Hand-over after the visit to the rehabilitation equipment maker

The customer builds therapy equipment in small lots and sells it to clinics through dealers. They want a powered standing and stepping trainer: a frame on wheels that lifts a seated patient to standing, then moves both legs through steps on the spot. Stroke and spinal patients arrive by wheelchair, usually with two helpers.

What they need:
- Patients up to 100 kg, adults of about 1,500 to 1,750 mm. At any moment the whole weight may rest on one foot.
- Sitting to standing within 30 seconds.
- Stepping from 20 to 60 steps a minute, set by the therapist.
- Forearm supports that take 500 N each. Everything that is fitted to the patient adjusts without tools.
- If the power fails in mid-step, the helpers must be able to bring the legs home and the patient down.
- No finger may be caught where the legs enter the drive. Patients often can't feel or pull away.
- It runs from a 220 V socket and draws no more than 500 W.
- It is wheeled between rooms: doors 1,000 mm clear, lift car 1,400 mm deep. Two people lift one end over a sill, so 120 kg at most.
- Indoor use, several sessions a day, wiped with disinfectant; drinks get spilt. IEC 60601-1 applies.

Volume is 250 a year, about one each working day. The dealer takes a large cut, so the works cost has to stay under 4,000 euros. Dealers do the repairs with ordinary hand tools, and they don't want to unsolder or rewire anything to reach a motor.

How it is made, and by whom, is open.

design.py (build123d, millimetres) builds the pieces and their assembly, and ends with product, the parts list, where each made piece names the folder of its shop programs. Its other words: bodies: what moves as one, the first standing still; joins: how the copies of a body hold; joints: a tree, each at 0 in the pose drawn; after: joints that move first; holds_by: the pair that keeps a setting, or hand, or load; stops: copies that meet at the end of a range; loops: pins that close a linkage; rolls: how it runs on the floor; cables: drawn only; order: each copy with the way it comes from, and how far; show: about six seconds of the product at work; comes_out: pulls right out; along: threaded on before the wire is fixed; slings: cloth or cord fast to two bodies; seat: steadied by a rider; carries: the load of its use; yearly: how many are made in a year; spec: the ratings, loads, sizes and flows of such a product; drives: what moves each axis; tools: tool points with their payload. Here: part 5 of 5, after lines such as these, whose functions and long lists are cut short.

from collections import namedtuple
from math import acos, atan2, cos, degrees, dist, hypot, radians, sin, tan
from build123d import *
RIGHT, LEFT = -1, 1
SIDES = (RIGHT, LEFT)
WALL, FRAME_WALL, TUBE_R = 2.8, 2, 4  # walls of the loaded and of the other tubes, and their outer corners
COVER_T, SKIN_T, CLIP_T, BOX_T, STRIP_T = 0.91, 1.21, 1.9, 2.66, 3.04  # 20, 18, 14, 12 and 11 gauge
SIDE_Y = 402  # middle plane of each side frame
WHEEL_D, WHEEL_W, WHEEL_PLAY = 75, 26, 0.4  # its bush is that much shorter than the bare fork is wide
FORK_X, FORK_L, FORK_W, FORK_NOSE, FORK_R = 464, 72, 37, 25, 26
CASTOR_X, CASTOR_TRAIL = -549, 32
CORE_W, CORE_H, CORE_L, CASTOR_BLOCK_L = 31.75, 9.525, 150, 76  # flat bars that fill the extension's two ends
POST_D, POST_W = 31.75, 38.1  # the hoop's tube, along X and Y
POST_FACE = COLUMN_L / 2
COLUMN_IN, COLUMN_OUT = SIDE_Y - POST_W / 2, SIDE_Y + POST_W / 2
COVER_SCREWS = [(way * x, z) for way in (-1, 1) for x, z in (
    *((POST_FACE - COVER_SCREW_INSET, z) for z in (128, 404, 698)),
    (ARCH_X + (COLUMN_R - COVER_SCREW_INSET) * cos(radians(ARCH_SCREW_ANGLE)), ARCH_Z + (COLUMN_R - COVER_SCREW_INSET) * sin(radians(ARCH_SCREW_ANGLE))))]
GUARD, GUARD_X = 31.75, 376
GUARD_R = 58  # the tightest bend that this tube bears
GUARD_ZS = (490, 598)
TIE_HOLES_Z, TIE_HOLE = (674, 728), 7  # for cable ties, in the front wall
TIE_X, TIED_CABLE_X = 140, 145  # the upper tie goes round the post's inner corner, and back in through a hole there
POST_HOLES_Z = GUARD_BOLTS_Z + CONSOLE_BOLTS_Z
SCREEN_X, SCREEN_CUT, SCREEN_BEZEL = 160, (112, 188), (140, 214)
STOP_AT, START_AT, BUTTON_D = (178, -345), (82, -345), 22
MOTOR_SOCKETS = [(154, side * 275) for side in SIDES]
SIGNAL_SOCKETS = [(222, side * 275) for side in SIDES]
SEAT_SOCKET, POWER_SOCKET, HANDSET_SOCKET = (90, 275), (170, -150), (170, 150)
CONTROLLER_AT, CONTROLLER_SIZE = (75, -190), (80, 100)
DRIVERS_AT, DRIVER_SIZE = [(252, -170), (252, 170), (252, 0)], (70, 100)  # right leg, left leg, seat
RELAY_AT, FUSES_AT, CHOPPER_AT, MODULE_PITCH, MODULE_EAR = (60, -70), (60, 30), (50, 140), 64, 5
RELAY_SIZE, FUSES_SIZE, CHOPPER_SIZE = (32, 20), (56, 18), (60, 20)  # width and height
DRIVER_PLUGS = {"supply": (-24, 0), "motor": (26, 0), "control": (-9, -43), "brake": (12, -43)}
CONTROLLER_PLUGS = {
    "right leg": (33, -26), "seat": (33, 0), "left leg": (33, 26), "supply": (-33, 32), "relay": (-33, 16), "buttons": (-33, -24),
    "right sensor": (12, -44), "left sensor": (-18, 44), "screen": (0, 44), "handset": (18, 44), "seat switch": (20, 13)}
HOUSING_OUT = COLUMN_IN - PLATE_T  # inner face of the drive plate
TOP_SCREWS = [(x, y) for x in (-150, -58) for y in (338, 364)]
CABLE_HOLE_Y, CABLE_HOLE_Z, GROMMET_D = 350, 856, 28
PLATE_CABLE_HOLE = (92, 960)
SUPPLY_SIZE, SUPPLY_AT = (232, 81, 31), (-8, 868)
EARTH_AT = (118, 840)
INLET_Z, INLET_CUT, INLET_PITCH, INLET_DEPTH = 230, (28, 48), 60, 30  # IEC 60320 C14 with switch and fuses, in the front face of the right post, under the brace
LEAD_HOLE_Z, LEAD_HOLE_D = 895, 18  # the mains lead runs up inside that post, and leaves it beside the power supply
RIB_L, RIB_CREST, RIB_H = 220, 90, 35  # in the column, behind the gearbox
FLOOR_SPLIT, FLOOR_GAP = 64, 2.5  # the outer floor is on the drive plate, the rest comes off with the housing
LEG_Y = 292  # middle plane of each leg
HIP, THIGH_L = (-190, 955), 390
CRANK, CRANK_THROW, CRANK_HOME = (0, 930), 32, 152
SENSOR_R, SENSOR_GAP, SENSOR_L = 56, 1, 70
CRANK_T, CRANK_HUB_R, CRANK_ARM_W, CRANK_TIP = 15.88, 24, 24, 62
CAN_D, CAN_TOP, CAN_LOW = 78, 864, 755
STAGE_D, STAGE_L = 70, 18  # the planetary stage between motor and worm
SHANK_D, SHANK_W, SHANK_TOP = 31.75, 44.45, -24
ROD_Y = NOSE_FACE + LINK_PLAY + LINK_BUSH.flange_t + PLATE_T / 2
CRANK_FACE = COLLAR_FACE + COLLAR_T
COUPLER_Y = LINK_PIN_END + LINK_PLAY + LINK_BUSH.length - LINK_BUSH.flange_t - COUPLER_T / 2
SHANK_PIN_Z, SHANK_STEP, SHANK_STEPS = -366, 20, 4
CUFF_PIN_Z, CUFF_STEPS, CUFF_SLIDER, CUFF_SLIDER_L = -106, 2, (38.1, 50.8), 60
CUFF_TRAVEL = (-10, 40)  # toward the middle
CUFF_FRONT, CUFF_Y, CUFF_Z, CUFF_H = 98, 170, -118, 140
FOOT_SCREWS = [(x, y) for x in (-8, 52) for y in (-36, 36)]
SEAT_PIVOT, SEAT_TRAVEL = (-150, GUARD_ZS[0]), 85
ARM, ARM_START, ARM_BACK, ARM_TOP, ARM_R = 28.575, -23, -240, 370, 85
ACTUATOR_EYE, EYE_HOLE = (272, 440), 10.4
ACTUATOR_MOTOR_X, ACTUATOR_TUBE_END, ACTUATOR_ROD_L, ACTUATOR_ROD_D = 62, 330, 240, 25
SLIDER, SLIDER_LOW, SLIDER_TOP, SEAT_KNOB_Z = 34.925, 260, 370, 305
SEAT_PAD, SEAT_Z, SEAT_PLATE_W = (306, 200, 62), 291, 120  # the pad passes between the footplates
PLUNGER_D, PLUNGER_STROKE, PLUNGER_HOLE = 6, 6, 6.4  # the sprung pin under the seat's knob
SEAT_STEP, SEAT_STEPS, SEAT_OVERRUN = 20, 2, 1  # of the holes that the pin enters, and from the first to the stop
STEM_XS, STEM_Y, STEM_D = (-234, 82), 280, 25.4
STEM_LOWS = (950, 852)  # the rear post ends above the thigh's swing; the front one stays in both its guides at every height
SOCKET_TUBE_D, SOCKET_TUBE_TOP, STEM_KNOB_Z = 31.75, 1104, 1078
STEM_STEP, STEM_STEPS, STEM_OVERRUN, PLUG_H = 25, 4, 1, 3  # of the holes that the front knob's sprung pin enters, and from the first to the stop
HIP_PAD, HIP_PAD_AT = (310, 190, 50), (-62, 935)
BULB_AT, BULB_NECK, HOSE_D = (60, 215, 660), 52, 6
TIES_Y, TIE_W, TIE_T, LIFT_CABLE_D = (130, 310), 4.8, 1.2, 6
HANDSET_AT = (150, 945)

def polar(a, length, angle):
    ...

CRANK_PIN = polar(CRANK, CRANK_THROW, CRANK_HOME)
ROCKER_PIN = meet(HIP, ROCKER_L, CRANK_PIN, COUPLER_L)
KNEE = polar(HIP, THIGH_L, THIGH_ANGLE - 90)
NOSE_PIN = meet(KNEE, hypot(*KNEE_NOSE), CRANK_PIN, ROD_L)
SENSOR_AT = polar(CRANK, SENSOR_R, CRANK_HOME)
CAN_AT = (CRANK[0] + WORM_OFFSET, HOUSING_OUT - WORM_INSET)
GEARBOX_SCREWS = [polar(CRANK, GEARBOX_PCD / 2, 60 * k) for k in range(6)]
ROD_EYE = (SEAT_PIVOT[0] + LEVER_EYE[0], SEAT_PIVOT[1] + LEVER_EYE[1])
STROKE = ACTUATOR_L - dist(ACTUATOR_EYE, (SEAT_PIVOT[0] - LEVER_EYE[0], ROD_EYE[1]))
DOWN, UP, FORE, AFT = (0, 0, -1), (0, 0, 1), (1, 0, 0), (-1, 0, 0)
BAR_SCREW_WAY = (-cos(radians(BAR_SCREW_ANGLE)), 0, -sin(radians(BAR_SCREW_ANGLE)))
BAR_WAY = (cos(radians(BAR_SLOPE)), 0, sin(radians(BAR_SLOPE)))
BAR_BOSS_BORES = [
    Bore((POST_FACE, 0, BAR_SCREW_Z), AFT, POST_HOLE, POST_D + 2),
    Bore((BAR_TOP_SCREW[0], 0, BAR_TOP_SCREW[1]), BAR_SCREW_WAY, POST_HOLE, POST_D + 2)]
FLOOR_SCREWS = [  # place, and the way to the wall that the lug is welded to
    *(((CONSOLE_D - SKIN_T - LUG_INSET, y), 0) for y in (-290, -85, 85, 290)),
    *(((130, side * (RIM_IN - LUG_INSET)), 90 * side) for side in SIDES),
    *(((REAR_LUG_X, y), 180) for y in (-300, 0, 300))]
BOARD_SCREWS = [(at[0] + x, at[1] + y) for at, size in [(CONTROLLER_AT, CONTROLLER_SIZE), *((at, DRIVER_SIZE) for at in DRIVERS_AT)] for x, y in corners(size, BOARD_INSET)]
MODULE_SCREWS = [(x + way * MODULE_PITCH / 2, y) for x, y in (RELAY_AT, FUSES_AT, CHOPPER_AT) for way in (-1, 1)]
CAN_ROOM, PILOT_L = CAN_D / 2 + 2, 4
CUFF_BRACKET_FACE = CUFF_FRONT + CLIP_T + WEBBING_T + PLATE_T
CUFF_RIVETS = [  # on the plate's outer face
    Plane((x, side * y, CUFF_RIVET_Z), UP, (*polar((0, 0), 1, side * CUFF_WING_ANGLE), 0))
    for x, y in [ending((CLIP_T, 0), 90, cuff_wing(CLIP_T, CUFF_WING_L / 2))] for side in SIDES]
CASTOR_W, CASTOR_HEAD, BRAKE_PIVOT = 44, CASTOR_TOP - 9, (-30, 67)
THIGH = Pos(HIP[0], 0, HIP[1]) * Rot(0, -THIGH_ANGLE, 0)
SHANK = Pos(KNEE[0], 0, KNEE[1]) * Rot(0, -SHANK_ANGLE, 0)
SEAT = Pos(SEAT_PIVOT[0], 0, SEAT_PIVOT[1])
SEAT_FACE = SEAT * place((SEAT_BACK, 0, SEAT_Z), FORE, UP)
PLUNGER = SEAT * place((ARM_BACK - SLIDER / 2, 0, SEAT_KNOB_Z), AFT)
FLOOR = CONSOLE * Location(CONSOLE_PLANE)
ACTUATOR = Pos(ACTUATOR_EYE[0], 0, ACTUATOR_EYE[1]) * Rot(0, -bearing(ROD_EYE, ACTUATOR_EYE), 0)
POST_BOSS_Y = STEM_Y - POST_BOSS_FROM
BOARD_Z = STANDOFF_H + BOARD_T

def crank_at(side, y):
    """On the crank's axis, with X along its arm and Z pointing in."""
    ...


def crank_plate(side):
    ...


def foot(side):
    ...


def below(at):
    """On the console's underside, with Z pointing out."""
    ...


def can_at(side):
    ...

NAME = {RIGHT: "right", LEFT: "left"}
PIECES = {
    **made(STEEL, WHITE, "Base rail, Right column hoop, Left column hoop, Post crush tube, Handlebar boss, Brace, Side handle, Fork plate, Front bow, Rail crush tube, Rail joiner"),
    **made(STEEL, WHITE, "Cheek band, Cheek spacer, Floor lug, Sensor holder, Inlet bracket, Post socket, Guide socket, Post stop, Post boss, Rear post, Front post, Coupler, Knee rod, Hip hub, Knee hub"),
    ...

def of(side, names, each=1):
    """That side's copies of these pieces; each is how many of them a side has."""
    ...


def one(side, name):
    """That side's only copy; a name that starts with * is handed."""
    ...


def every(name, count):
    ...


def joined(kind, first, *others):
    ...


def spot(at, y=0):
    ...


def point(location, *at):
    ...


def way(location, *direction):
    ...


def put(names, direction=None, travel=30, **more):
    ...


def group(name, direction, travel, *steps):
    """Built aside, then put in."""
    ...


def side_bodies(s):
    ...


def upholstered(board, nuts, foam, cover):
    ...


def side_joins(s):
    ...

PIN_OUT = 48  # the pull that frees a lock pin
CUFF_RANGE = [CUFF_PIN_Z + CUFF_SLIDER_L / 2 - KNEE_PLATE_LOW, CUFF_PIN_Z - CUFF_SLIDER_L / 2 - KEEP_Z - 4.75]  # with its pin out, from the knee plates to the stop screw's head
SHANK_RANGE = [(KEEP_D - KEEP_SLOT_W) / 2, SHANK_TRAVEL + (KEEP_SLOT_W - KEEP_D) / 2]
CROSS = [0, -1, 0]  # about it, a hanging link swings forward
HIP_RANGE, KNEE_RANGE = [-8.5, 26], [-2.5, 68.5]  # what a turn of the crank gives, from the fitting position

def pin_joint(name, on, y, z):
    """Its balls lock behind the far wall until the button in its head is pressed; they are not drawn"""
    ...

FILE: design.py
def side_joints(s):
    n, y = NAME[s], s * LEG_Y
    return [
        {"name": f"{n} crank", "type": "hinge", "on": "frame", "moves": f"{n} crank", "at": spot(CRANK, y), "axis": CROSS},
        {"name": f"{n} hip", "type": "hinge", "on": "frame", "moves": f"{n} thigh", "at": spot(HIP, y), "axis": CROSS, "range": HIP_RANGE},
        {"name": f"{n} knee", "type": "hinge", "on": f"{n} thigh", "moves": f"{n} shank", "at": spot(KNEE, y), "axis": [0, 1, 0], "range": KNEE_RANGE},
        {"name": f"{n} coupler pin", "type": "hinge", "on": f"{n} crank", "moves": f"{n} coupler", "at": spot(CRANK_PIN, s * COUPLER_Y), "axis": CROSS},
        {"name": f"{n} rod pin", "type": "hinge", "on": f"{n} crank", "moves": f"{n} knee rod", "at": spot(CRANK_PIN, s * ROD_Y), "axis": CROSS},
        pin_joint(f"{n} shank pin", f"{n} shank", y, SHANK_PIN_Z), pin_joint(f"{n} cuff pin", f"{n} shank", y, CUFF_PIN_Z),
        {"name": f"{n} shank length", "type": "slide", "on": f"{n} shank", "moves": f"{n} foot", "at": point(SHANK, 0, y, SHANK_PIN_Z), "axis": way(SHANK, *UP), "range": SHANK_RANGE,
         "after": {f"{n} shank pin": PIN_OUT}, "holds_by": of(s, "Shank pin, Lower shank")},
        {"name": f"{n} cuff height", "type": "slide", "on": f"{n} shank", "moves": f"{n} cuff slider", "at": point(SHANK, 0, y, CUFF_PIN_Z), "axis": way(SHANK, *DOWN), "range": CUFF_RANGE,
         "after": {f"{n} cuff pin": PIN_OUT}, "holds_by": of(s, "Cuff pin, Cuff slider")},
        {"name": f"{n} cuff width", "type": "slide", "on": f"{n} cuff slider", "moves": f"{n} cuff", "at": point(SHANK, CUFF_BRACKET_FACE, s * CUFF_Y, CUFF_PIN_Z), "axis": [0, -s, 0], "range": list(CUFF_TRAVEL),
         "holds_by": of(s, "Cuff wing nut, Cuff bracket")},
        {"name": f"{n} index knob", "type": "slide", "on": "frame", "moves": f"{n} index knob", "at": [STEM_XS[1], s * POST_BOSS_Y, STEM_KNOB_Z], "axis": [0, -s, 0],
         "range": [0, PLUNGER_STROKE], "holds_by": of(s, "Index body, Index knob")},  # the spring inside the plunger returns it
        {"name": f"{n} forearm height", "type": "slide", "on": "frame", "moves": f"{n} forearm support", "at": [STEM_XS[1], s * STEM_Y, STEM_KNOB_Z], "axis": list(UP),
         "range": [-STEM_OVERRUN, SOCKET_TUBE_TOP - STEM_LOWS[1]], "after": {f"{n} index knob": PLUNGER_STROKE}, "holds_by": of(s, "Index knob, Front post"),
         "comes_out": True},
        {"name": f"{n} pump bulb", "type": "ball", "on": "frame", "moves": f"{n} pump bulb", "at": [BULB_AT[0], s * BULB_AT[1], BULB_AT[2] + BULB_NECK], "axis": list(UP),
         "range": [-20, 20], "slack": True},  # it dangles on its hose
        {"name": f"{n} castor", "type": "hinge", "on": "frame", "moves": f"{n} castor", "at": [CASTOR_X, s * SIDE_Y, CASTOR_HEAD], "axis": list(UP)},
        {"name": f"{n} rear wheel", "type": "hinge", "on": f"{n} castor", "moves": f"{n} rear wheel", "at": [CASTOR_X - CASTOR_TRAIL, s * SIDE_Y, WHEEL_D / 2], "axis": [0, 1, 0]},
        {"name": f"{n} front wheel", "type": "hinge", "on": "frame", "moves": f"{n} front wheel", "at": [FORK_X, s * SIDE_Y, WHEEL_D / 2], "axis": [0, 1, 0]}]


def side_frame_steps(s):
    c, out, inside = lambda name: one(s, name), (0, s, 0), (0, -s, 0)
    bridge = group(f"{NAME[s]} hip bridge", inside, 30, put(c("*hip bridge")), put(of(s, "Bridge nut", len(TOP_SCREWS)), DOWN, 6))
    guard = group(f"{NAME[s]} crank guard", DOWN, 65, put(c("*crank guard")), put(c("Well end"), UP), put(of(s, "Floor nut", 3)[0], UP, 6))
    plate = group(f"{NAME[s]} drive plate", inside, RIB_H + 5, put(c("*drive plate")), put(c("Drive rib"), out), bridge, put(c("Hip axle"), inside, 65), put(c("Sensor holder"), inside, 15),
                  guard, put(c("Guard corner"), DOWN), put(c("Housing tail"), AFT))
    return [
        put(c("Base rail")), put(c("*column hoop"), UP), put(of(s, "Post crush tube", len(POST_HOLES_Z)), FORE, 35),
        *(put(boss, -Vector(bore.along), 35) for boss, bore in zip(of(s, "Handlebar boss", 2), BAR_BOSS_BORES)),
        put(c("Brace"), (1, 0, 1)), put(c("Side handle"), AFT), put(of(s, "Fork plate", 2), DOWN), plate, *([put("Inlet bracket", FORE)] if s == RIGHT else []),
        put(of(s, "Cover rivet nut", len(COVER_SCREWS)), out, 12)]


def base_steps(s):
    c, out, inside = lambda name: one(s, name), (0, s, 0), (0, -s, 0)
    return [
        put(of(s, "Bow bolt", 2), out, 65), put(of(s, "Bow nut", 2), inside, 15), put(of(s, "Bow cap", 2), inside, 20),
        put(of(s, "Front wheel, Wheel bush"), DOWN, 70), put(c("Wheel bolt"), out, 60), put(c("Wheel nut"), inside, 15),
        *group(f"{NAME[s]} rear leg", AFT, 110, put(c("Rear extension")), put(c("Castor block"), AFT, 80), put(c("Extension core"), FORE, CORE_L + 5),
               put(of(s, "Castor stem, Castor hood, Castor pedal, Castor axle, Castor wheel") + of(s, "Castor rivet", 2), DOWN, 20)),
        put(of(s, "Extension screw", 2), UP, 20)]


def drive_steps(s):
    c, out, inside = lambda name: one(s, name), (0, s, 0), (0, -s, 0)
    return [
        put([c("*gearbox"), *of(s, "Motor, Planetary stage, Motor brake, Brake lever, Output shaft"), *of(s, "Brush cap", 2)],
            path=[[0, -s * (PILOT_L + 1), 0], [FLOOR_SPLIT - CAN_AT[0], 0, 0], [56, -s * 15, 0], [0, -s * 110, 0]]), put(of(s, "Gearbox screw", len(GEARBOX_SCREWS)), out, 20),
        put(c("Home sensor"), out, 90), put(c("Sensor nut"), inside, 35), put(c("Plate grommet"), out, 12)]


def leg_steps(s):
    c, n, out, inside = lambda name: one(s, name), NAME[s], (0, s, 0), (0, -s, 0)
    fore, aft, up, down = (way(SHANK, *direction) for direction in (FORE, AFT, UP, DOWN))
    near, far = (0, 1)
    cuff = group(f"{n} cuff", down, 310, put(c("Cuff slider")), put(c("Cuff bracket"), inside),
                 group(f"{n} cuff pad", aft, 24, put(c("Cuff plate")), put(c("Cuff stud"), aft, 24), put(c("Cuff"), aft),
                       [put(name, way(SHANK, *(at.z_dir * end)), 10) for piece, end in (("Rivet washer", -1), ("Cuff rivet", 1)) for name, at in zip(of(s, piece, 2), CUFF_RIVETS)],
                       put(c("Cuff liner"), up, 150), put(c("Cuff buckle"), aft), put(c("Cuff strap"), in_place="threaded")),
                 put(c("Cuff wing nut"), fore, 15))
    foot_group = group(f"{n} foot", down, 150, put(c("Foot bracket")), put(c("Lower shank"), up), put(c("Footplate"), up), put(of(s, "Footplate screw", len(FOOT_SCREWS)), up, 12),
                       put(c("Heel strap"), in_place="threaded"), put(c("Heel tape"), in_place="threaded"), put(of(s, "Strap ring, Ring clip"), up), put(of(s, "Ring screw", 2), (0, -s, 0), 10),
                       put(c("Instep strap"), in_place="threaded"), put(c("Instep tape"), in_place="threaded"))
    shank = group(f"{n} shank", down, 70, put(c("Shank")), put(of(s, "Shank boss", 2), inside, 48), put(c("Inner knee plate"), inside), put(c("Outer knee plate"), out),
                  put(of(s, "Knee plate bolt", 2), inside, 75), put(of(s, "Knee plate nut", 2), out, 15), put(of(s, "Knee plate cap", 2), out, 20),
                  cuff, put(c("Cuff pin"), aft, 50), foot_group, put(c("Shank stop screw"), out, 10), put(c("Shank pin"), aft, 45))
    rings, spacers, bushes = list(zip(of(s, "Hip inner ring", 2), of(s, "Hip outer ring", 2))), of(s, "Hip spacer", 2), of(s, "Knee bush", 2)
    return [
        put(spacers[far], inside, 65),
        put(c("Shaft key"), way(crank_at(s, 0), *FORE), 10), *group(f"{n} crank", inside, 20, put(c("Crank")), put(c("Crank pin"), inside, 12), put(c("Crank pin screw"), out, 22)),
        put(c("Crank clamp screw"), path=[way(crank_plate(s), 0, 38, 0), [0, -s * 60, 0]]),
        *group(f"{n} knee rod", inside, 26, put(c("Knee rod")), put(of(s, "Rod bush", 2)[0], out, 12), put(of(s, "Rod bush", 2)[1], inside, 12), put(c("Nose sleeve"), out, 14)),
        *group(f"{n} leg", inside, 75, put(c("Thigh")), put(c("Hip hub"), way(THIGH, *UP)), put(c("Knee hub"), way(THIGH, *DOWN)), put(c("Thigh pin"), inside, 48),
               put(c("Thigh shutter"), way(THIGH, *FORE)), put(c("Pin guard"), inside),
               put(list(rings[far]), out, 18), put(list(rings[near]), inside, 18),
               put(bushes[near], inside, 15), put(bushes[far], out, 15), put(c("Knee sleeve"), inside, 48), shank,
               put(c("Knee pivot bolt"), inside, 75), put(c("Knee pivot nut"), out, 16), put(c("Knee pivot cap"), out, 22)),
        put(spacers[near], inside, 20), put(c("Hip nut"), inside, 16),
        put(c("Nose bolt"), inside, 35), put(c("Nose washer"), out, 18), put(c("Nose nut"), out, 16), put(c("Nose cap"), out, 20),
        *group(f"{n} coupler", inside, 22, put(c("Coupler")), put(of(s, "Coupler bush", 2), out, 12)),
        put(of(s, "Crank washer, Rocker washer"), inside, 5), put(of(s, "Crank bolt, Rocker bolt"), inside, 18)]


def upper_steps(s):
    c, n, out, inside = lambda name: one(s, name), NAME[s], (0, s, 0), (0, -s, 0)
    return [
        *group(f"{n} housing", inside, 135, put(c("*housing")), put(of(s, "Housing nut", 4), inside, 6), put(c("Housing top"), UP), put(of(s, "Post socket, Guide socket"), UP, 55), put(of(s, "Post boss, Plunger boss"), inside, 10),
               put(of(s, "Rear socket stay, Front socket stay"), DOWN, 155), put(c("Post stop"), DOWN),
               group(f"{n} housing floor", DOWN, 70, put(c("*housing floor")), put(of(s, "Floor nut", 3)[1:], UP, 6)),
               put(of(s, "Post guide", 2)[0], DOWN, 20), put(of(s, "Post guide", 2)[1], UP, 20),
               group(f"{n} hip pad", inside, 10, put(c("Hip board")), put(of(s, "Hip T-nut", 4), inside, 12), put(c("Hip air bag"), inside), put(c("Hip cover"), inside, 55)),
               put(of(s, "Hip pad screw", 4), out, 15)),
        put(of(s, "Housing screw, Tail screw", 2), out, 20), put(of(s, "Top screw", len(TOP_SCREWS)), UP, 12), put(c("Housing grommet"), FORE, 10),
        put(c("Rod guard"), path=[[0, 0, -8], [40, 0, 0], [0, -s * 80, 0]]), put(of(s, "Rod guard washer", 3), DOWN, 10), put(of(s, "Rod guard screw", 3), DOWN, 12), put(c("Pump bulb"), DOWN, 10),
        *group(f"{n} forearm support", UP, 270, put(c("*tray")), put(of(s, "Rear post, Front post, Belt hook"), DOWN), put(c("Grip doubler"), DOWN, 285), put(of(s, "Post plug", 2), DOWN, 15),
               group(f"{n} forearm pad", UP, 10, put(c("Forearm board")), put(of(s, "Forearm T-nut", 4), UP, 12), put(c("Forearm foam"), UP), put(c("Forearm cover"), UP, 60)),
               put(of(s, "Forearm screw", 4), DOWN, 15), put(c("Grip core"), UP), put(c("Grip knob"), DOWN, 25), put(c("Grip sleeve"), UP, 100)),
        put(c("Clamp knob"), inside, 55), put(of(s, "Index body, Index knob"), inside, 55)]


def belt_steps(s):
    """The rear belt, or the front one."""
    out, (straps, slides) = (s, 0, 0), (every(name, 4)[s == LEFT::2] for name in ("Belt strap", "Belt slide"))
    pad = group(f"{NAME[s]} belt", UP, 250, put(one(s, "Belt pad")), put(of(s, "Belt keeper", 2), out), put(one(s, "Belt liner"), (-s, 0, 0), 110), put(of(s, "Belt buckle, Buckle plug"), out))
    return [*pad, put(slides, UP, 100), *(put(strap, in_place="threaded") for strap in straps)]


def handlebar_steps(s):
    lower, upper = of(s, "Handlebar screw", 2)
    return [*group(f"{NAME[s]} handlebar", FORE, 20, put(one(s, "Handlebar flange")), put(one(s, "*handlebar"), BAR_WAY), put(one(s, "Handlebar sleeve"), along=one(s, "*handlebar"))),
            put(lower, FORE, 18), put(upper, -Vector(BAR_SCREW_WAY), 18)]


ABOVE, BELOW = way(FLOOR, *UP), way(FLOOR, *DOWN)
SOCKETS = [*every("Motor socket", 2), *every("Signal socket", 2), "Seat socket-1", "Power socket-1", "Handset socket-1"]
ORDER = [
    *group("right side frame", None, 0, *side_frame_steps(RIGHT)),
    *group("bow", FORE, 60, put("Front bow"), put(every("Bow clip", 2), UP)),
    *group("left side frame", AFT, 60, *side_frame_steps(LEFT)),
    *group("guard", FORE, 20, put("Guard rail-1"), put("Rail joiner", UP), put("Guard rail-2", UP), put(every("Guard plate", 2), AFT), put(every("Rail crush tube", 8), FORE, 35)),
    put(every("Guard bolt", 6), FORE, 55), put(every("Guard nut", 6), AFT, 16),
    *(step for s in SIDES for step in base_steps(s)),
    *(step for s in SIDES for step in drive_steps(s) + handlebar_steps(s)),
    put("Lead grommet", AFT, 10), put("Mains inlet", FORE, 40), put(every("Inlet screw", 2), FORE, 10), put("Earth lug", (0, RIGHT, 0), 10), put("Earth screw", (0, RIGHT, 0), 10),
    *group("console", FORE, 30, put("Console rim"), put("Console top", ABOVE, 60),
           *(step for s in SIDES for step in (put(one(s, "Cheek band"), (0, -s, 0), 40), put(of(s, "Cheek spacer", 2), AFT), put(one(s, "Cheek plate"), (0, -s, 0)))),
           put(every("Floor lug", len(FLOOR_SCREWS)), BELOW, 10),
           put(["Screen case-1", "Screen glass-1"], ABOVE), put(every("Screen screw", 4), BELOW, 8), put(["Stop button-1", "Start button-1"], ABOVE, 42), put(every("Button nut", 2), BELOW, 40),
           group("console floor", BELOW, 45, put("Console floor"), put(every("Standoff", len(BOARD_SCREWS)), BELOW, 10), put(SOCKETS, BELOW, 16),
                 put([*every("Large panel nut", 2), "Power panel nut-1", *every("Panel nut", 3), "Small panel nut-1"], ABOVE, 16),
                 put(["Controller board-1", *every("Driver board", 3), "Stop relay-1", "Fuse block-1", "Brake chopper-1"], ABOVE, 10),
                 put(every("Board screw", len(BOARD_SCREWS)), ABOVE, 8), put(every("Module screw", len(MODULE_SCREWS)), BELOW, 14), put(every("Module nut", len(MODULE_SCREWS)), ABOVE, 10)),
           put(every("Floor screw", len(FLOOR_SCREWS)), BELOW, 8)),
    put(every("Console bolt", 4), FORE, 125), *(put(of(s, "Console nut", 2), path=[[-16, 0, 0], [0, 40 * s, 0]]) for s in SIDES),
    put("Power supply", (0, RIGHT, 0), 45), put(every("Supply screw", 4), (0, LEFT, 0), 130),
    *(step for s in SIDES for step in leg_steps(s)),
    *group("seat bracket", AFT, 10, put("Bracket beam"), put("Seat hub", AFT), put("Bracket strut", UP), put(every("Bracket plate", 2), FORE), put("Actuator lug-1", (0, RIGHT, 0)), put("Actuator lug-2", (0, LEFT, 0)),
           put("Seat bush-1", (0, RIGHT, 0), 14), put("Seat bush-2", (0, LEFT, 0), 14), put("Seat sleeve", (0, LEFT, 0), 32),
           group("seat arm", AFT, 50, put("Seat arm"), put("Seat stay", UP), put("Stay cap", FORE), put("Seat lever-1", (0, RIGHT, 0)), put("Seat lever-2", (0, LEFT, 0)), put("Arm plug", UP, 15)),
           put(["Actuator case-1", "Release lever-1", "Actuator tube-1", "Actuator rod-1"], DOWN, 40), put(every("Seat bolt", 3), (0, RIGHT, 0), 60), put(every("Seat nut", 3), (0, LEFT, 0), 20)),
    put(every("Joiner bolt", 8), FORE, 45),
    *group("seat", UP, 120, put("Seat plate"), put("Seat slider", AFT), put("Plunger boss-3", AFT),
           group("seat pad", FORE, 10, put("Seat board"), put(every("Seat T-nut", 4), FORE, 12), put("Seat foam", FORE), put("Seat cover", FORE, 60)), put(every("Seat screw", 4), AFT, 15)),
    put(["Plunger body-1", "Seat knob-1"], AFT, 22),
    put([*every("Cable tie", 2), "Right post tie-1", "Left post tie-1"], in_place="tied"),
    *(step for s in SIDES for step in upper_steps(s)),
    put([name.replace("socket", "plug") for name in SOCKETS], BELOW, 12),
    *(step for s in SIDES for step in belt_steps(s)),
    *(step for s in SIDES for step in (put(one(s, "Column cover"), (0, s, 0), 10), put(of(s, "Cover screw", len(COVER_SCREWS)), (0, s, 0), 14))),
    put("Handset", (0, LEFT, 0), 10),
]


def cable(d, *points, finish="black rubber", body="frame"):
    """Each point is (place, direction), or (place, direction, body)."""
    return {"d": d, "finish": finish, "through": [[on[0] if on else body, list(at), list(Vector(heading).normalized())] for at, heading, *on in points]}


def plug_end(at, length):
    return point(below(at), 0, 0, length), BELOW


def into_housing(s, dy, dz):
    """The loop that hangs under the console, and the way in through the grommet."""
    y, z = s * (CABLE_HOLE_Y + dy), CABLE_HOLE_Z + dz
    return [((262, y - s * 24, z - 55), (-1, s * 0.3, 0)), ((POST_FACE + 5, y, z), AFT), ((POST_FACE - 6, y, z), AFT)]


def through_plate(s, hole, dx=0):
    return [((hole[0] + dx, s * y, hole[1]), (0, s, 0)) for y in (HOUSING_OUT - 3, HOUSING_OUT + 4)]


def drive_cables(s):
    """The signal cable ends on the encoder's terminals, in the planetary stage's case; the home sensor's lead plugs in beside it."""
    k, (x, z), hole, can = int(s == LEFT), SENSOR_AT, PLATE_CABLE_HOLE, can_at(s).position
    encoder, sensor = ((px, s * py, CAN_TOP + STAGE_L / 2) for px, py in (polar(CAN_AT, STAGE_D / 2, angle) for angle in (15, -15)))
    return [
        cable(8, plug_end(MOTOR_SOCKETS[k], 44), ((322, s * 292, 826), (-0.7, s * 0.4, -1)), *into_housing(s, -4.5, -3), ((can.X + CAN_D / 2, can.Y, CAN_TOP - 18), AFT)),
        cable(4, plug_end(SIGNAL_SOCKETS[k], 36), ((372, s * 290, 836), (-0.8, s * 0.3, -1)), *into_housing(s, 0, 6.5), (encoder, AFT)),
        cable(4, (sensor, FORE), ((114, s * 330, 904), UP), ((104, s * 350, 952), (-0.4, s, 0.5)), *through_plate(s, hole, 6), ((hole[0] - 16, s * SIDE_Y, hole[1] + 12), AFT),
              ((x + 20, s * SIDE_Y, z), AFT), ((x, s * COLUMN_IN, z), (0, -s, 0)), ((x, s * (CRANK_FACE + CRANK_T + SENSOR_GAP + SENSOR_L), z), (0, -s, 0)))]


def soft_cables(s):
    """The hose of the hip pad's pump, and the lanyards of the two lock pins."""
    n, x, y = NAME[s], BULB_AT[0], s * BULB_AT[1]
    aft, fore, up, down = (way(SHANK, *direction) for direction in (AFT, FORE, UP, DOWN))
    lanyards = [
        cable(2, (point(SHANK, -face - 13, s * LEG_Y, z - 10.5), down, f"{n} {pin} pin"),
              *((point(SHANK, -face - back, s * LEG_Y, z - drop), heading) for back, drop, heading in ((24, 46, down), (16, 54, fore), (8, 46, up), (8, 30, up), (0, 22, fore))), body=f"{n} {on}")
        for pin, on, face, z in (("cuff", "cuff slider", CUFF_SLIDER[0] / 2, CUFF_PIN_Z), ("shank", "shank", SHANK_D / 2, SHANK_PIN_Z))]
    return [cable(HOSE_D, ((x, y, HIP_PAD_AT[1] - HIP_PAD[1] / 2 + 2), DOWN), ((x, y, BULB_AT[2] + BULB_NECK), DOWN, f"{n} pump bulb")), *lanyards]


def wire(d, start, end, height, *via, finish="black rubber", aside=0):
    """Inside the console: up from one terminal, along at that height, and down (or, to what hangs from the top, level) into the other."""
    plan, reach = [Vector(*start[:2]), *(Vector(*at) for at in via), Vector(*end[:2])], 4.5 * d
    legs = [(b - a).normalized() for a, b in zip(plan, plan[1:])]
    headings = [(a + b).normalized() for a, b in zip(legs[:1] + legs, legs + legs[-1:])]
    plan = [at + Vector(UP).cross(heading) * aside for at, heading in zip(plan, headings)]
    level = lambda at, z=height: (at.X, at.Y, z)
    points = [(level(plan[0], start[2]), UP), (level(plan[0] + legs[0] * reach), legs[0]), *zip(map(level, plan[1:-1]), headings[1:-1])]
    points += [(level(plan[-1]), legs[-1])] if end[2] == height else [(level(plan[-1] - legs[-1] * reach), legs[-1]), (level(plan[-1], end[2]), DOWN)]
    return cable(d, *((point(FLOOR, *at), way(FLOOR, *heading)) for at, heading in points), finish=finish)


def twin(d, *route):
    """A red and a black lead, side by side."""
    return [wire(d, *route, finish=finish, aside=side * (d / 2 + 0.1)) for side, finish in zip(SIDES, (RED, "black rubber"))]


def terminal(at, offset, z):
    return at[0] + offset[0], at[1] + offset[1], z


def socket(at, dx=0):
    return at[0] + dx, at[1], 14


def controller(name):
    return terminal(CONTROLLER_AT, CONTROLLER_PLUGS[name], BOARD_Z + 7)


def driver(k, name):
    return terminal(DRIVERS_AT[k], DRIVER_PLUGS[name], BOARD_Z + 7)


def relay(dx, dy):
    return terminal(RELAY_AT, (dx, dy), SKIN_T + RELAY_SIZE[1])


def fuse(dx, dy):
    return terminal(FUSES_AT, (dx, dy), SKIN_T + FUSES_SIZE[1])


def chopper(dx, dy):
    return terminal(CHOPPER_AT, (dx, dy), SKIN_T + CHOPPER_SIZE[1])


def button_wire(at, pin):
    """From one pin of the controller's header to one of a button's two terminals."""
    x, y, z = controller("buttons")
    height, pole = 36 - 3 * pin, pin % 2
    return wire(2, (x, y + 2.5 * (1.5 - pin), z), (at[0] + 6 * (1 - 2 * pole), at[1] + BUTTON_D / 2 - 1.5, height), height, (at[0] - 8, -305), finish=GREY)


def up_the_post(x, aside):
    """From the inlet up the inside of the right front post, past its crush tubes, and out through the grommet, that far to the inner side of its middle."""
    y, wall = -COLUMN_IN - FRAME_WALL - 4, POST_FACE - POST_D
    return [((x, y - 6, INLET_Z + INLET_CUT[1] / 2 - 0.3), UP), *(((x, y, z), UP) for z in (INLET_Z + 80, POST_HOLES_Z[-1])),
            *(((at, aside - SIDE_Y, LEAD_HOLE_Z), AFT) for at in (wall + FRAME_WALL + 3, wall - 3))]


def coil(x, y, top, turns):
    """The coiled length of the handset's lead, hanging down."""
    radius, pitch = 10, 6
    return [((x + radius * cos(a), y + radius * sin(a), top - pitch * k / 4), (-sin(a), cos(a), -pitch / 6.3 / radius)) for k in range(4 * turns + 1) for a in [radians(90 * k)]]


RED, GREY, PALE = "red plastic", "grey plastic", "#e4e2da plastic"
SUPPLY_FRONT, SUPPLY_TOP = (at + size / 2 for at, size in zip(SUPPLY_AT, SUPPLY_SIZE))
SUPPLY_Y = -COLUMN_IN - 22
UNDER_RAIL = GUARD_ZS[0] - (GUARD + LIFT_CABLE_D) / 2

# Rails
#   220 V AC, 2.5 A: mains inlet (switch and a 5 A fuse in each pole) -> lead inside the right front post -> power supply; earth -> its own screw in the right drive plate.
#   24 V, 21 A: power supply -> power plug -> stop relay; the return is the fuse block's negative bus. Ahead of the relay's contact, a 2 A fuse feeds the controller.
#   24 V switched: stop relay -> fuses 20, 20 and 7.5 A -> the three driver boards (synchronous bridges with a current amplifier, and a trip at 25 A).
#   The brake chopper on this rail burns what a sinking leg gives back.
#   5 V, 1 A: converter on the controller -> screen, handset, encoders and driver inputs.
# Loads and inputs
#   Right and left gear motor (12 A under half the patient, 24 A under all of him; half a turn apart, so only one lifts at a time): driver boards 1 and 2, through the motor cables.
#   Past 18 A from the supply in all, the controller slows the step, so that the socket gives no more than 500 W.
#   Their brakes (0.3 A): the same boards and cables. Springs put them on whenever the switched rail or the controller's release is missing.
#   A relay on each of these two boards shorts its motor's windings whenever the switched rail is missing, to slow a leg whose brake is freed.
#   Seat actuator (5 A, own limit switches): driver board 3, through the cable under the lower guard rail.
#   Its end-of-stroke contact: controller, through the same cable. Until the seat is right up, a gate frees the legs only while the start button is held.
#   Home sensors (24 V, NPN) and Hall encoders: controller, through the sensor cables; the seat moves only while both legs are home. Screen and handset: controller.
#   Stop button (normally closed): in series with the stop relay's coil, so it cuts all three drives; the start button resets it through the controller.
# After a stop in mid-stride
#   With power: while the start button is held, both legs creep home, wherever the seat is; the seat then works again.
#   Without: the lever under each motor frees its brake while the leg is pushed or wound home; the actuator's red lever then lowers the seat.
CABLES = [
    *drive_cables(RIGHT), *drive_cables(LEFT), *soft_cables(RIGHT), *soft_cables(LEFT),
    cable(8, plug_end(POWER_SOCKET, 68), ((338, -200, 812), (-0.4, -1, -0.5)), *into_housing(RIGHT, 4.5, -3), ((122, -350, 884), (-0.25, 0.15, 1)),
          ((97, -344, 932), (-0.35, 0, 1)), *through_plate(RIGHT, PLATE_CABLE_HOLE, -3)[:1], ((60, SUPPLY_Y, 938), (-1, 0, -0.1)), ((-70, SUPPLY_Y, 936), AFT), ((-98, SUPPLY_Y, SUPPLY_TOP), DOWN)),
    cable(6, *up_the_post(POST_FACE - 6, -1.7), ((SUPPLY_FRONT, SUPPLY_Y, LEAD_HOLE_Z), AFT)),
    cable(3, *up_the_post(POST_FACE - 22, 3), ((EARTH_AT[0], -COLUMN_IN - 2.5, EARTH_AT[1] + 20), DOWN), finish="#9ab82a plastic"),
    cable(LIFT_CABLE_D, plug_end(SEAT_SOCKET, 36), ((225, 325, 815), (-1, 1, -0.8)), *(((TIED_CABLE_X, COLUMN_IN - LIFT_CABLE_D / 2, z), DOWN) for z in (TIE_HOLES_Z[1] + 5, 515)),
          ((200, COLUMN_IN - 2, UNDER_RAIL - 6), (1, 0.2, 0)), ((GUARD_X - GUARD_R, SIDE_Y, UNDER_RAIL), FORE), *(((GUARD_X, y, UNDER_RAIL), (0, -1, 0)) for y in (SIDE_Y - GUARD_R, TIES_Y[0] - 10)),
          ((290, 90, 425), (-1, 0, -0.3)), (point(ACTUATOR, -ACTUATOR_MOTOR_X, 34, -20), (0, -1, 0), "actuator")),
    cable(3, plug_end(HANDSET_SOCKET, 28), ((285, 270, 800), (-0.7, 1, -0.5)), ((205, 395, 748), (-0.5, 1, -0.6)), ((190, 432, 680), DOWN), *coil(178, 442, 630, 40),
          ((170, 476, 400), (-0.5, 0, 1)), ((HANDSET_AT[0], COLUMN_OUT + 16, 760), UP), ((HANDSET_AT[0], COLUMN_OUT + 10, HANDSET_AT[1] - 62), UP), finish=PALE),

    wire(4, socket(POWER_SOCKET, -3), relay(14, -8), 39, (105, -118), finish=RED),
    wire(4, socket(POWER_SOCKET, 3), fuse(18, -16), 44, (120, -118), (100, -100), (100, -10)),
    wire(4, relay(14, 8), fuse(6, -22), 40, finish=RED),
    wire(3, relay(-14, 8), fuse(-10, -22), 36, finish=RED),
    *twin(2, fuse(-18, 0), controller("supply"), 33, (24, -20), (24, -120)),
    *twin(3, fuse(16, -4), driver(0, "supply"), 38, (92, -20), (92, -95), (130, -112), (195, -125)),
    *twin(3, fuse(16, 20), driver(1, "supply"), 38, (95, 105), (170, 125)),
    *twin(3, fuse(4, 20), driver(2, "supply"), 43, (85, 110), (150, 104), (205, 106), (228, 75)),
    *twin(3, driver(0, "motor"), socket(MOTOR_SOCKETS[0], 3), 36, (255, -230)),
    *twin(3, driver(1, "motor"), socket(MOTOR_SOCKETS[1], 3), 36, (255, 230)),
    *twin(3, driver(2, "motor"), socket(SEAT_SOCKET, 2), 43, (272, 90), (200, 215)),
    wire(3, driver(0, "brake"), socket(MOTOR_SOCKETS[0], -4), 29, (215, -225), finish=GREY),
    wire(3, driver(1, "brake"), socket(MOTOR_SOCKETS[1], -4), 30, (250, 185), finish=GREY),
    wire(3, controller("right leg"), driver(0, "control"), 44, finish=GREY),
    wire(3, controller("seat"), driver(2, "control"), 45, (200, -165), (245, -100), finish=GREY),
    wire(3, controller("left leg"), driver(1, "control"), 31, (150, -128), (225, -105), (254, -60), (254, 80), finish=GREY),
    wire(3, controller("right sensor"), socket(SIGNAL_SOCKETS[0]), 42, (170, -248), finish=GREY),
    wire(3, controller("left sensor"), socket(SIGNAL_SOCKETS[1]), 29, (30, -100), (28, 90), (110, 215), finish=GREY),
    wire(3, controller("seat switch"), socket(SEAT_SOCKET, -3), 26, (101, -100), (101, 130), finish=GREY),
    *twin(3, fuse(-10, 20), chopper(0, -18), 36),
    wire(3, controller("handset"), socket(HANDSET_SOCKET), 31, (98, -100), (98, 90), finish=GREY),
    wire(3, controller("screen"), (SCREEN_X - 30, 1 - SCREEN_CUT[1] / 2, 34), 34, (120, -128), finish=GREY),
    wire(3, controller("relay"), relay(-14, -8), 38, finish=GREY),
    *(button_wire(at, pin) for pin, at in enumerate((STOP_AT, STOP_AT, START_AT, START_AT))),
]

product = {
    "name": "Powered standing and stepping trainer",
    "yearly": 250,
    "pieces": PIECES,
    "bodies": {
        "frame": ["Base rail-1"], **side_bodies(RIGHT), **side_bodies(LEFT),
        "seat arm": ["Seat arm-1", "Seat stay-1", "Stay cap-1", "Arm plug-1", "Seat sleeve-1", *every("Seat lever", 2), *every("Seat bolt", 2), *every("Seat nut", 2)],
        "seat knob": ["Seat knob-1"], "seat": ["Seat slider-1", "Plunger boss-3", "Plunger body-1", "Seat plate-1", "Seat board-1", "Seat foam-1", "Seat cover-1", *every("Seat T-nut", 4), *every("Seat screw", 4)],
        "actuator": ["Actuator case-1", "Release lever-1", "Actuator tube-1"], "actuator rod": ["Actuator rod-1"]},
    "joins": [
        *side_joins(RIGHT), *side_joins(LEFT),
        *joined("weld", "Right column hoop-1", "Inlet bracket-1"), *joined("snap", "Right column hoop-1", "Lead grommet-1"),
        *joined("weld", "Rail joiner-1", *every("Guard rail", 2)), *joined("tie", "Guard rail-1", *every("Cable tie", 2)),
        *joined("weld", "Guard rail-1", *every("Rail crush tube", 8)[:4]), *joined("weld", "Guard rail-2", *every("Rail crush tube", 8)[4:]),
        *joined("weld", "Console rim-1", "Console top-1", *(name for name, (_, side) in zip(every("Floor lug", len(FLOOR_SCREWS)), FLOOR_SCREWS) if side != 180)),
        *joined("weld", "Console top-1", *(name for name, (_, side) in zip(every("Floor lug", len(FLOOR_SCREWS)), FLOOR_SCREWS) if side == 180)),
        *joined("press", "Console floor-1", *every("Standoff", len(BOARD_SCREWS))),
        *joined("magnet", "Column cover-2", "Handset-1"),
        *joined("weld", "Bracket beam-1", "Seat hub-1", "Bracket strut-1", "Bracket plate-1"), *joined("weld", "Bracket strut-1", "Bracket plate-2"),
        *joined("weld", "Seat arm-1", "Seat stay-1", "Stay cap-1"), *joined("weld", "Seat stay-1", "Stay cap-1"),
        *joined("press", "Seat arm-1", "Arm plug-1"),  # its ribs are not drawn
        *joined("weld", "Seat slider-1", "Seat plate-1", "Plunger boss-3"),
        *upholstered("Seat board-1", every("Seat T-nut", 4), ["Seat foam-1"], "Seat cover-1")],
    "joints": [
        *side_joints(RIGHT), *side_joints(LEFT),
        {"name": "seat", "type": "hinge", "on": "frame", "moves": "seat arm", "at": spot(SEAT_PIVOT), "axis": CROSS, "range": [0, SEAT_TRAVEL]},
        {"name": "actuator eye", "type": "hinge", "on": "frame", "moves": "actuator", "at": spot(ACTUATOR_EYE), "axis": CROSS},
        {"name": "seat lift", "type": "slide", "on": "actuator", "moves": "actuator rod", "at": spot(ROD_EYE), "axis": way(ACTUATOR, *FORE), "range": [0, STROKE]},
        {"name": "seat knob", "type": "slide", "on": "seat", "moves": "seat knob", "at": point(PLUNGER, 0, 0, 0), "axis": list(AFT), "range": [0, PLUNGER_STROKE],
         "holds_by": ["Plunger body-1", "Seat knob-1"]},  # the spring inside the plunger returns it
        {"name": "seat slide", "type": "slide", "on": "seat arm", "moves": "seat", "at": point(SEAT, ARM_BACK, 0, SEAT_KNOB_Z), "axis": list(UP), "range": [-SEAT_OVERRUN, ARM_TOP - SLIDER_LOW],
         "after": {"seat knob": PLUNGER_STROKE}, "holds_by": ["Seat knob-1", "Seat arm-1"], "comes_out": True}],

    "loops": [
        *({"between": [f"{NAME[s]} coupler", f"{NAME[s]} thigh"], "at": spot(ROCKER_PIN, s * COUPLER_Y), "axis": CROSS} for s in SIDES),
        *({"between": [f"{NAME[s]} knee rod", f"{NAME[s]} shank"], "at": spot(NOSE_PIN, s * ROD_Y), "axis": CROSS} for s in SIDES),
        {"between": ["actuator rod", "seat arm"], "at": spot(ROD_EYE), "axis": CROSS}],
    "stops": [
        {"joint": "seat slide", "at": -SEAT_OVERRUN, "between": ["Seat plate-1", "Stay cap-1"]},
        *({"joint": f"{NAME[s]} shank length", "at": end, "between": of(s, "Lower shank, Shank stop screw")} for s in SIDES for end in SHANK_RANGE),
        *({"joint": f"{NAME[s]} forearm height", "at": -STEM_OVERRUN, "between": [of(s, "Post plug", 2)[1], one(s, "Post stop")]} for s in SIDES),
        *({"joint": f"{NAME[s]} cuff width", "at": end, "between": of(s, "Cuff stud, Cuff bracket")} for s in SIDES for end in CUFF_TRAVEL)],
    "slings": [[name, "right forearm support", "left forearm support"] for name in ("Belt strap-2", "Belt strap-3")],
    "rolls": {"along": list(FORE), "wheels": [[f"{NAME[s]} {end} wheel", one(s, piece)] for s in SIDES for end, piece in (("front", "Front wheel"), ("rear", "Castor wheel"))]},
    "drives": [
        *({"joint": f"{NAME[s]} crank", "by": [one(s, "*gearbox"), one(s, "Output shaft")], "rated": 80, "peak": 110, "speed": 180, "brake": True} for s in SIDES),
        {"joint": "seat lift", "by": ["Actuator case-1", "Actuator rod-1"], "rated": 6000, "peak": 7000, "speed": 6}],
    "tools": [
        {"on": "Seat board-1", "at": point(SEAT_FACE, 0, 0, SEAT_PAD[2]), "payload_kg": 100},
        *({"on": one(s, "Footplate"), "at": point(foot(s), 60, 0, STRIP_T), "payload_kg": 50} for s in SIDES)],
    "carries": [{"on": every("Footplate", 2), "newtons": 1000}, {"on": every("Forearm board", 2), "newtons": 500}],
    "cables": CABLES,
    "order": ORDER,
    "show": [
        {"move": {"seat lift": STROKE}, "seconds": 1.2}, {"move": {"seat lift": 0}, "seconds": 1.2},
        {"move": {"right crank": 180}, "seconds": 0.7, "steady": True},
        {"move": {"right crank": 720, "left crank": 540}, "seconds": 2.6, "steady": True},
        {"move": {"left crank": 720}, "seconds": 0.7, "steady": True}],
    "spec": {"size": [1200, 850, 1230], "grams": 95000, "volts": 220, "watts": 500,
             "loads": [{"on": "Footplate-1", "newtons": 1000, "way": list(DOWN), "at": point(foot(RIGHT), 60, 0, STRIP_T)}]},  # the whole patient on one foot
}
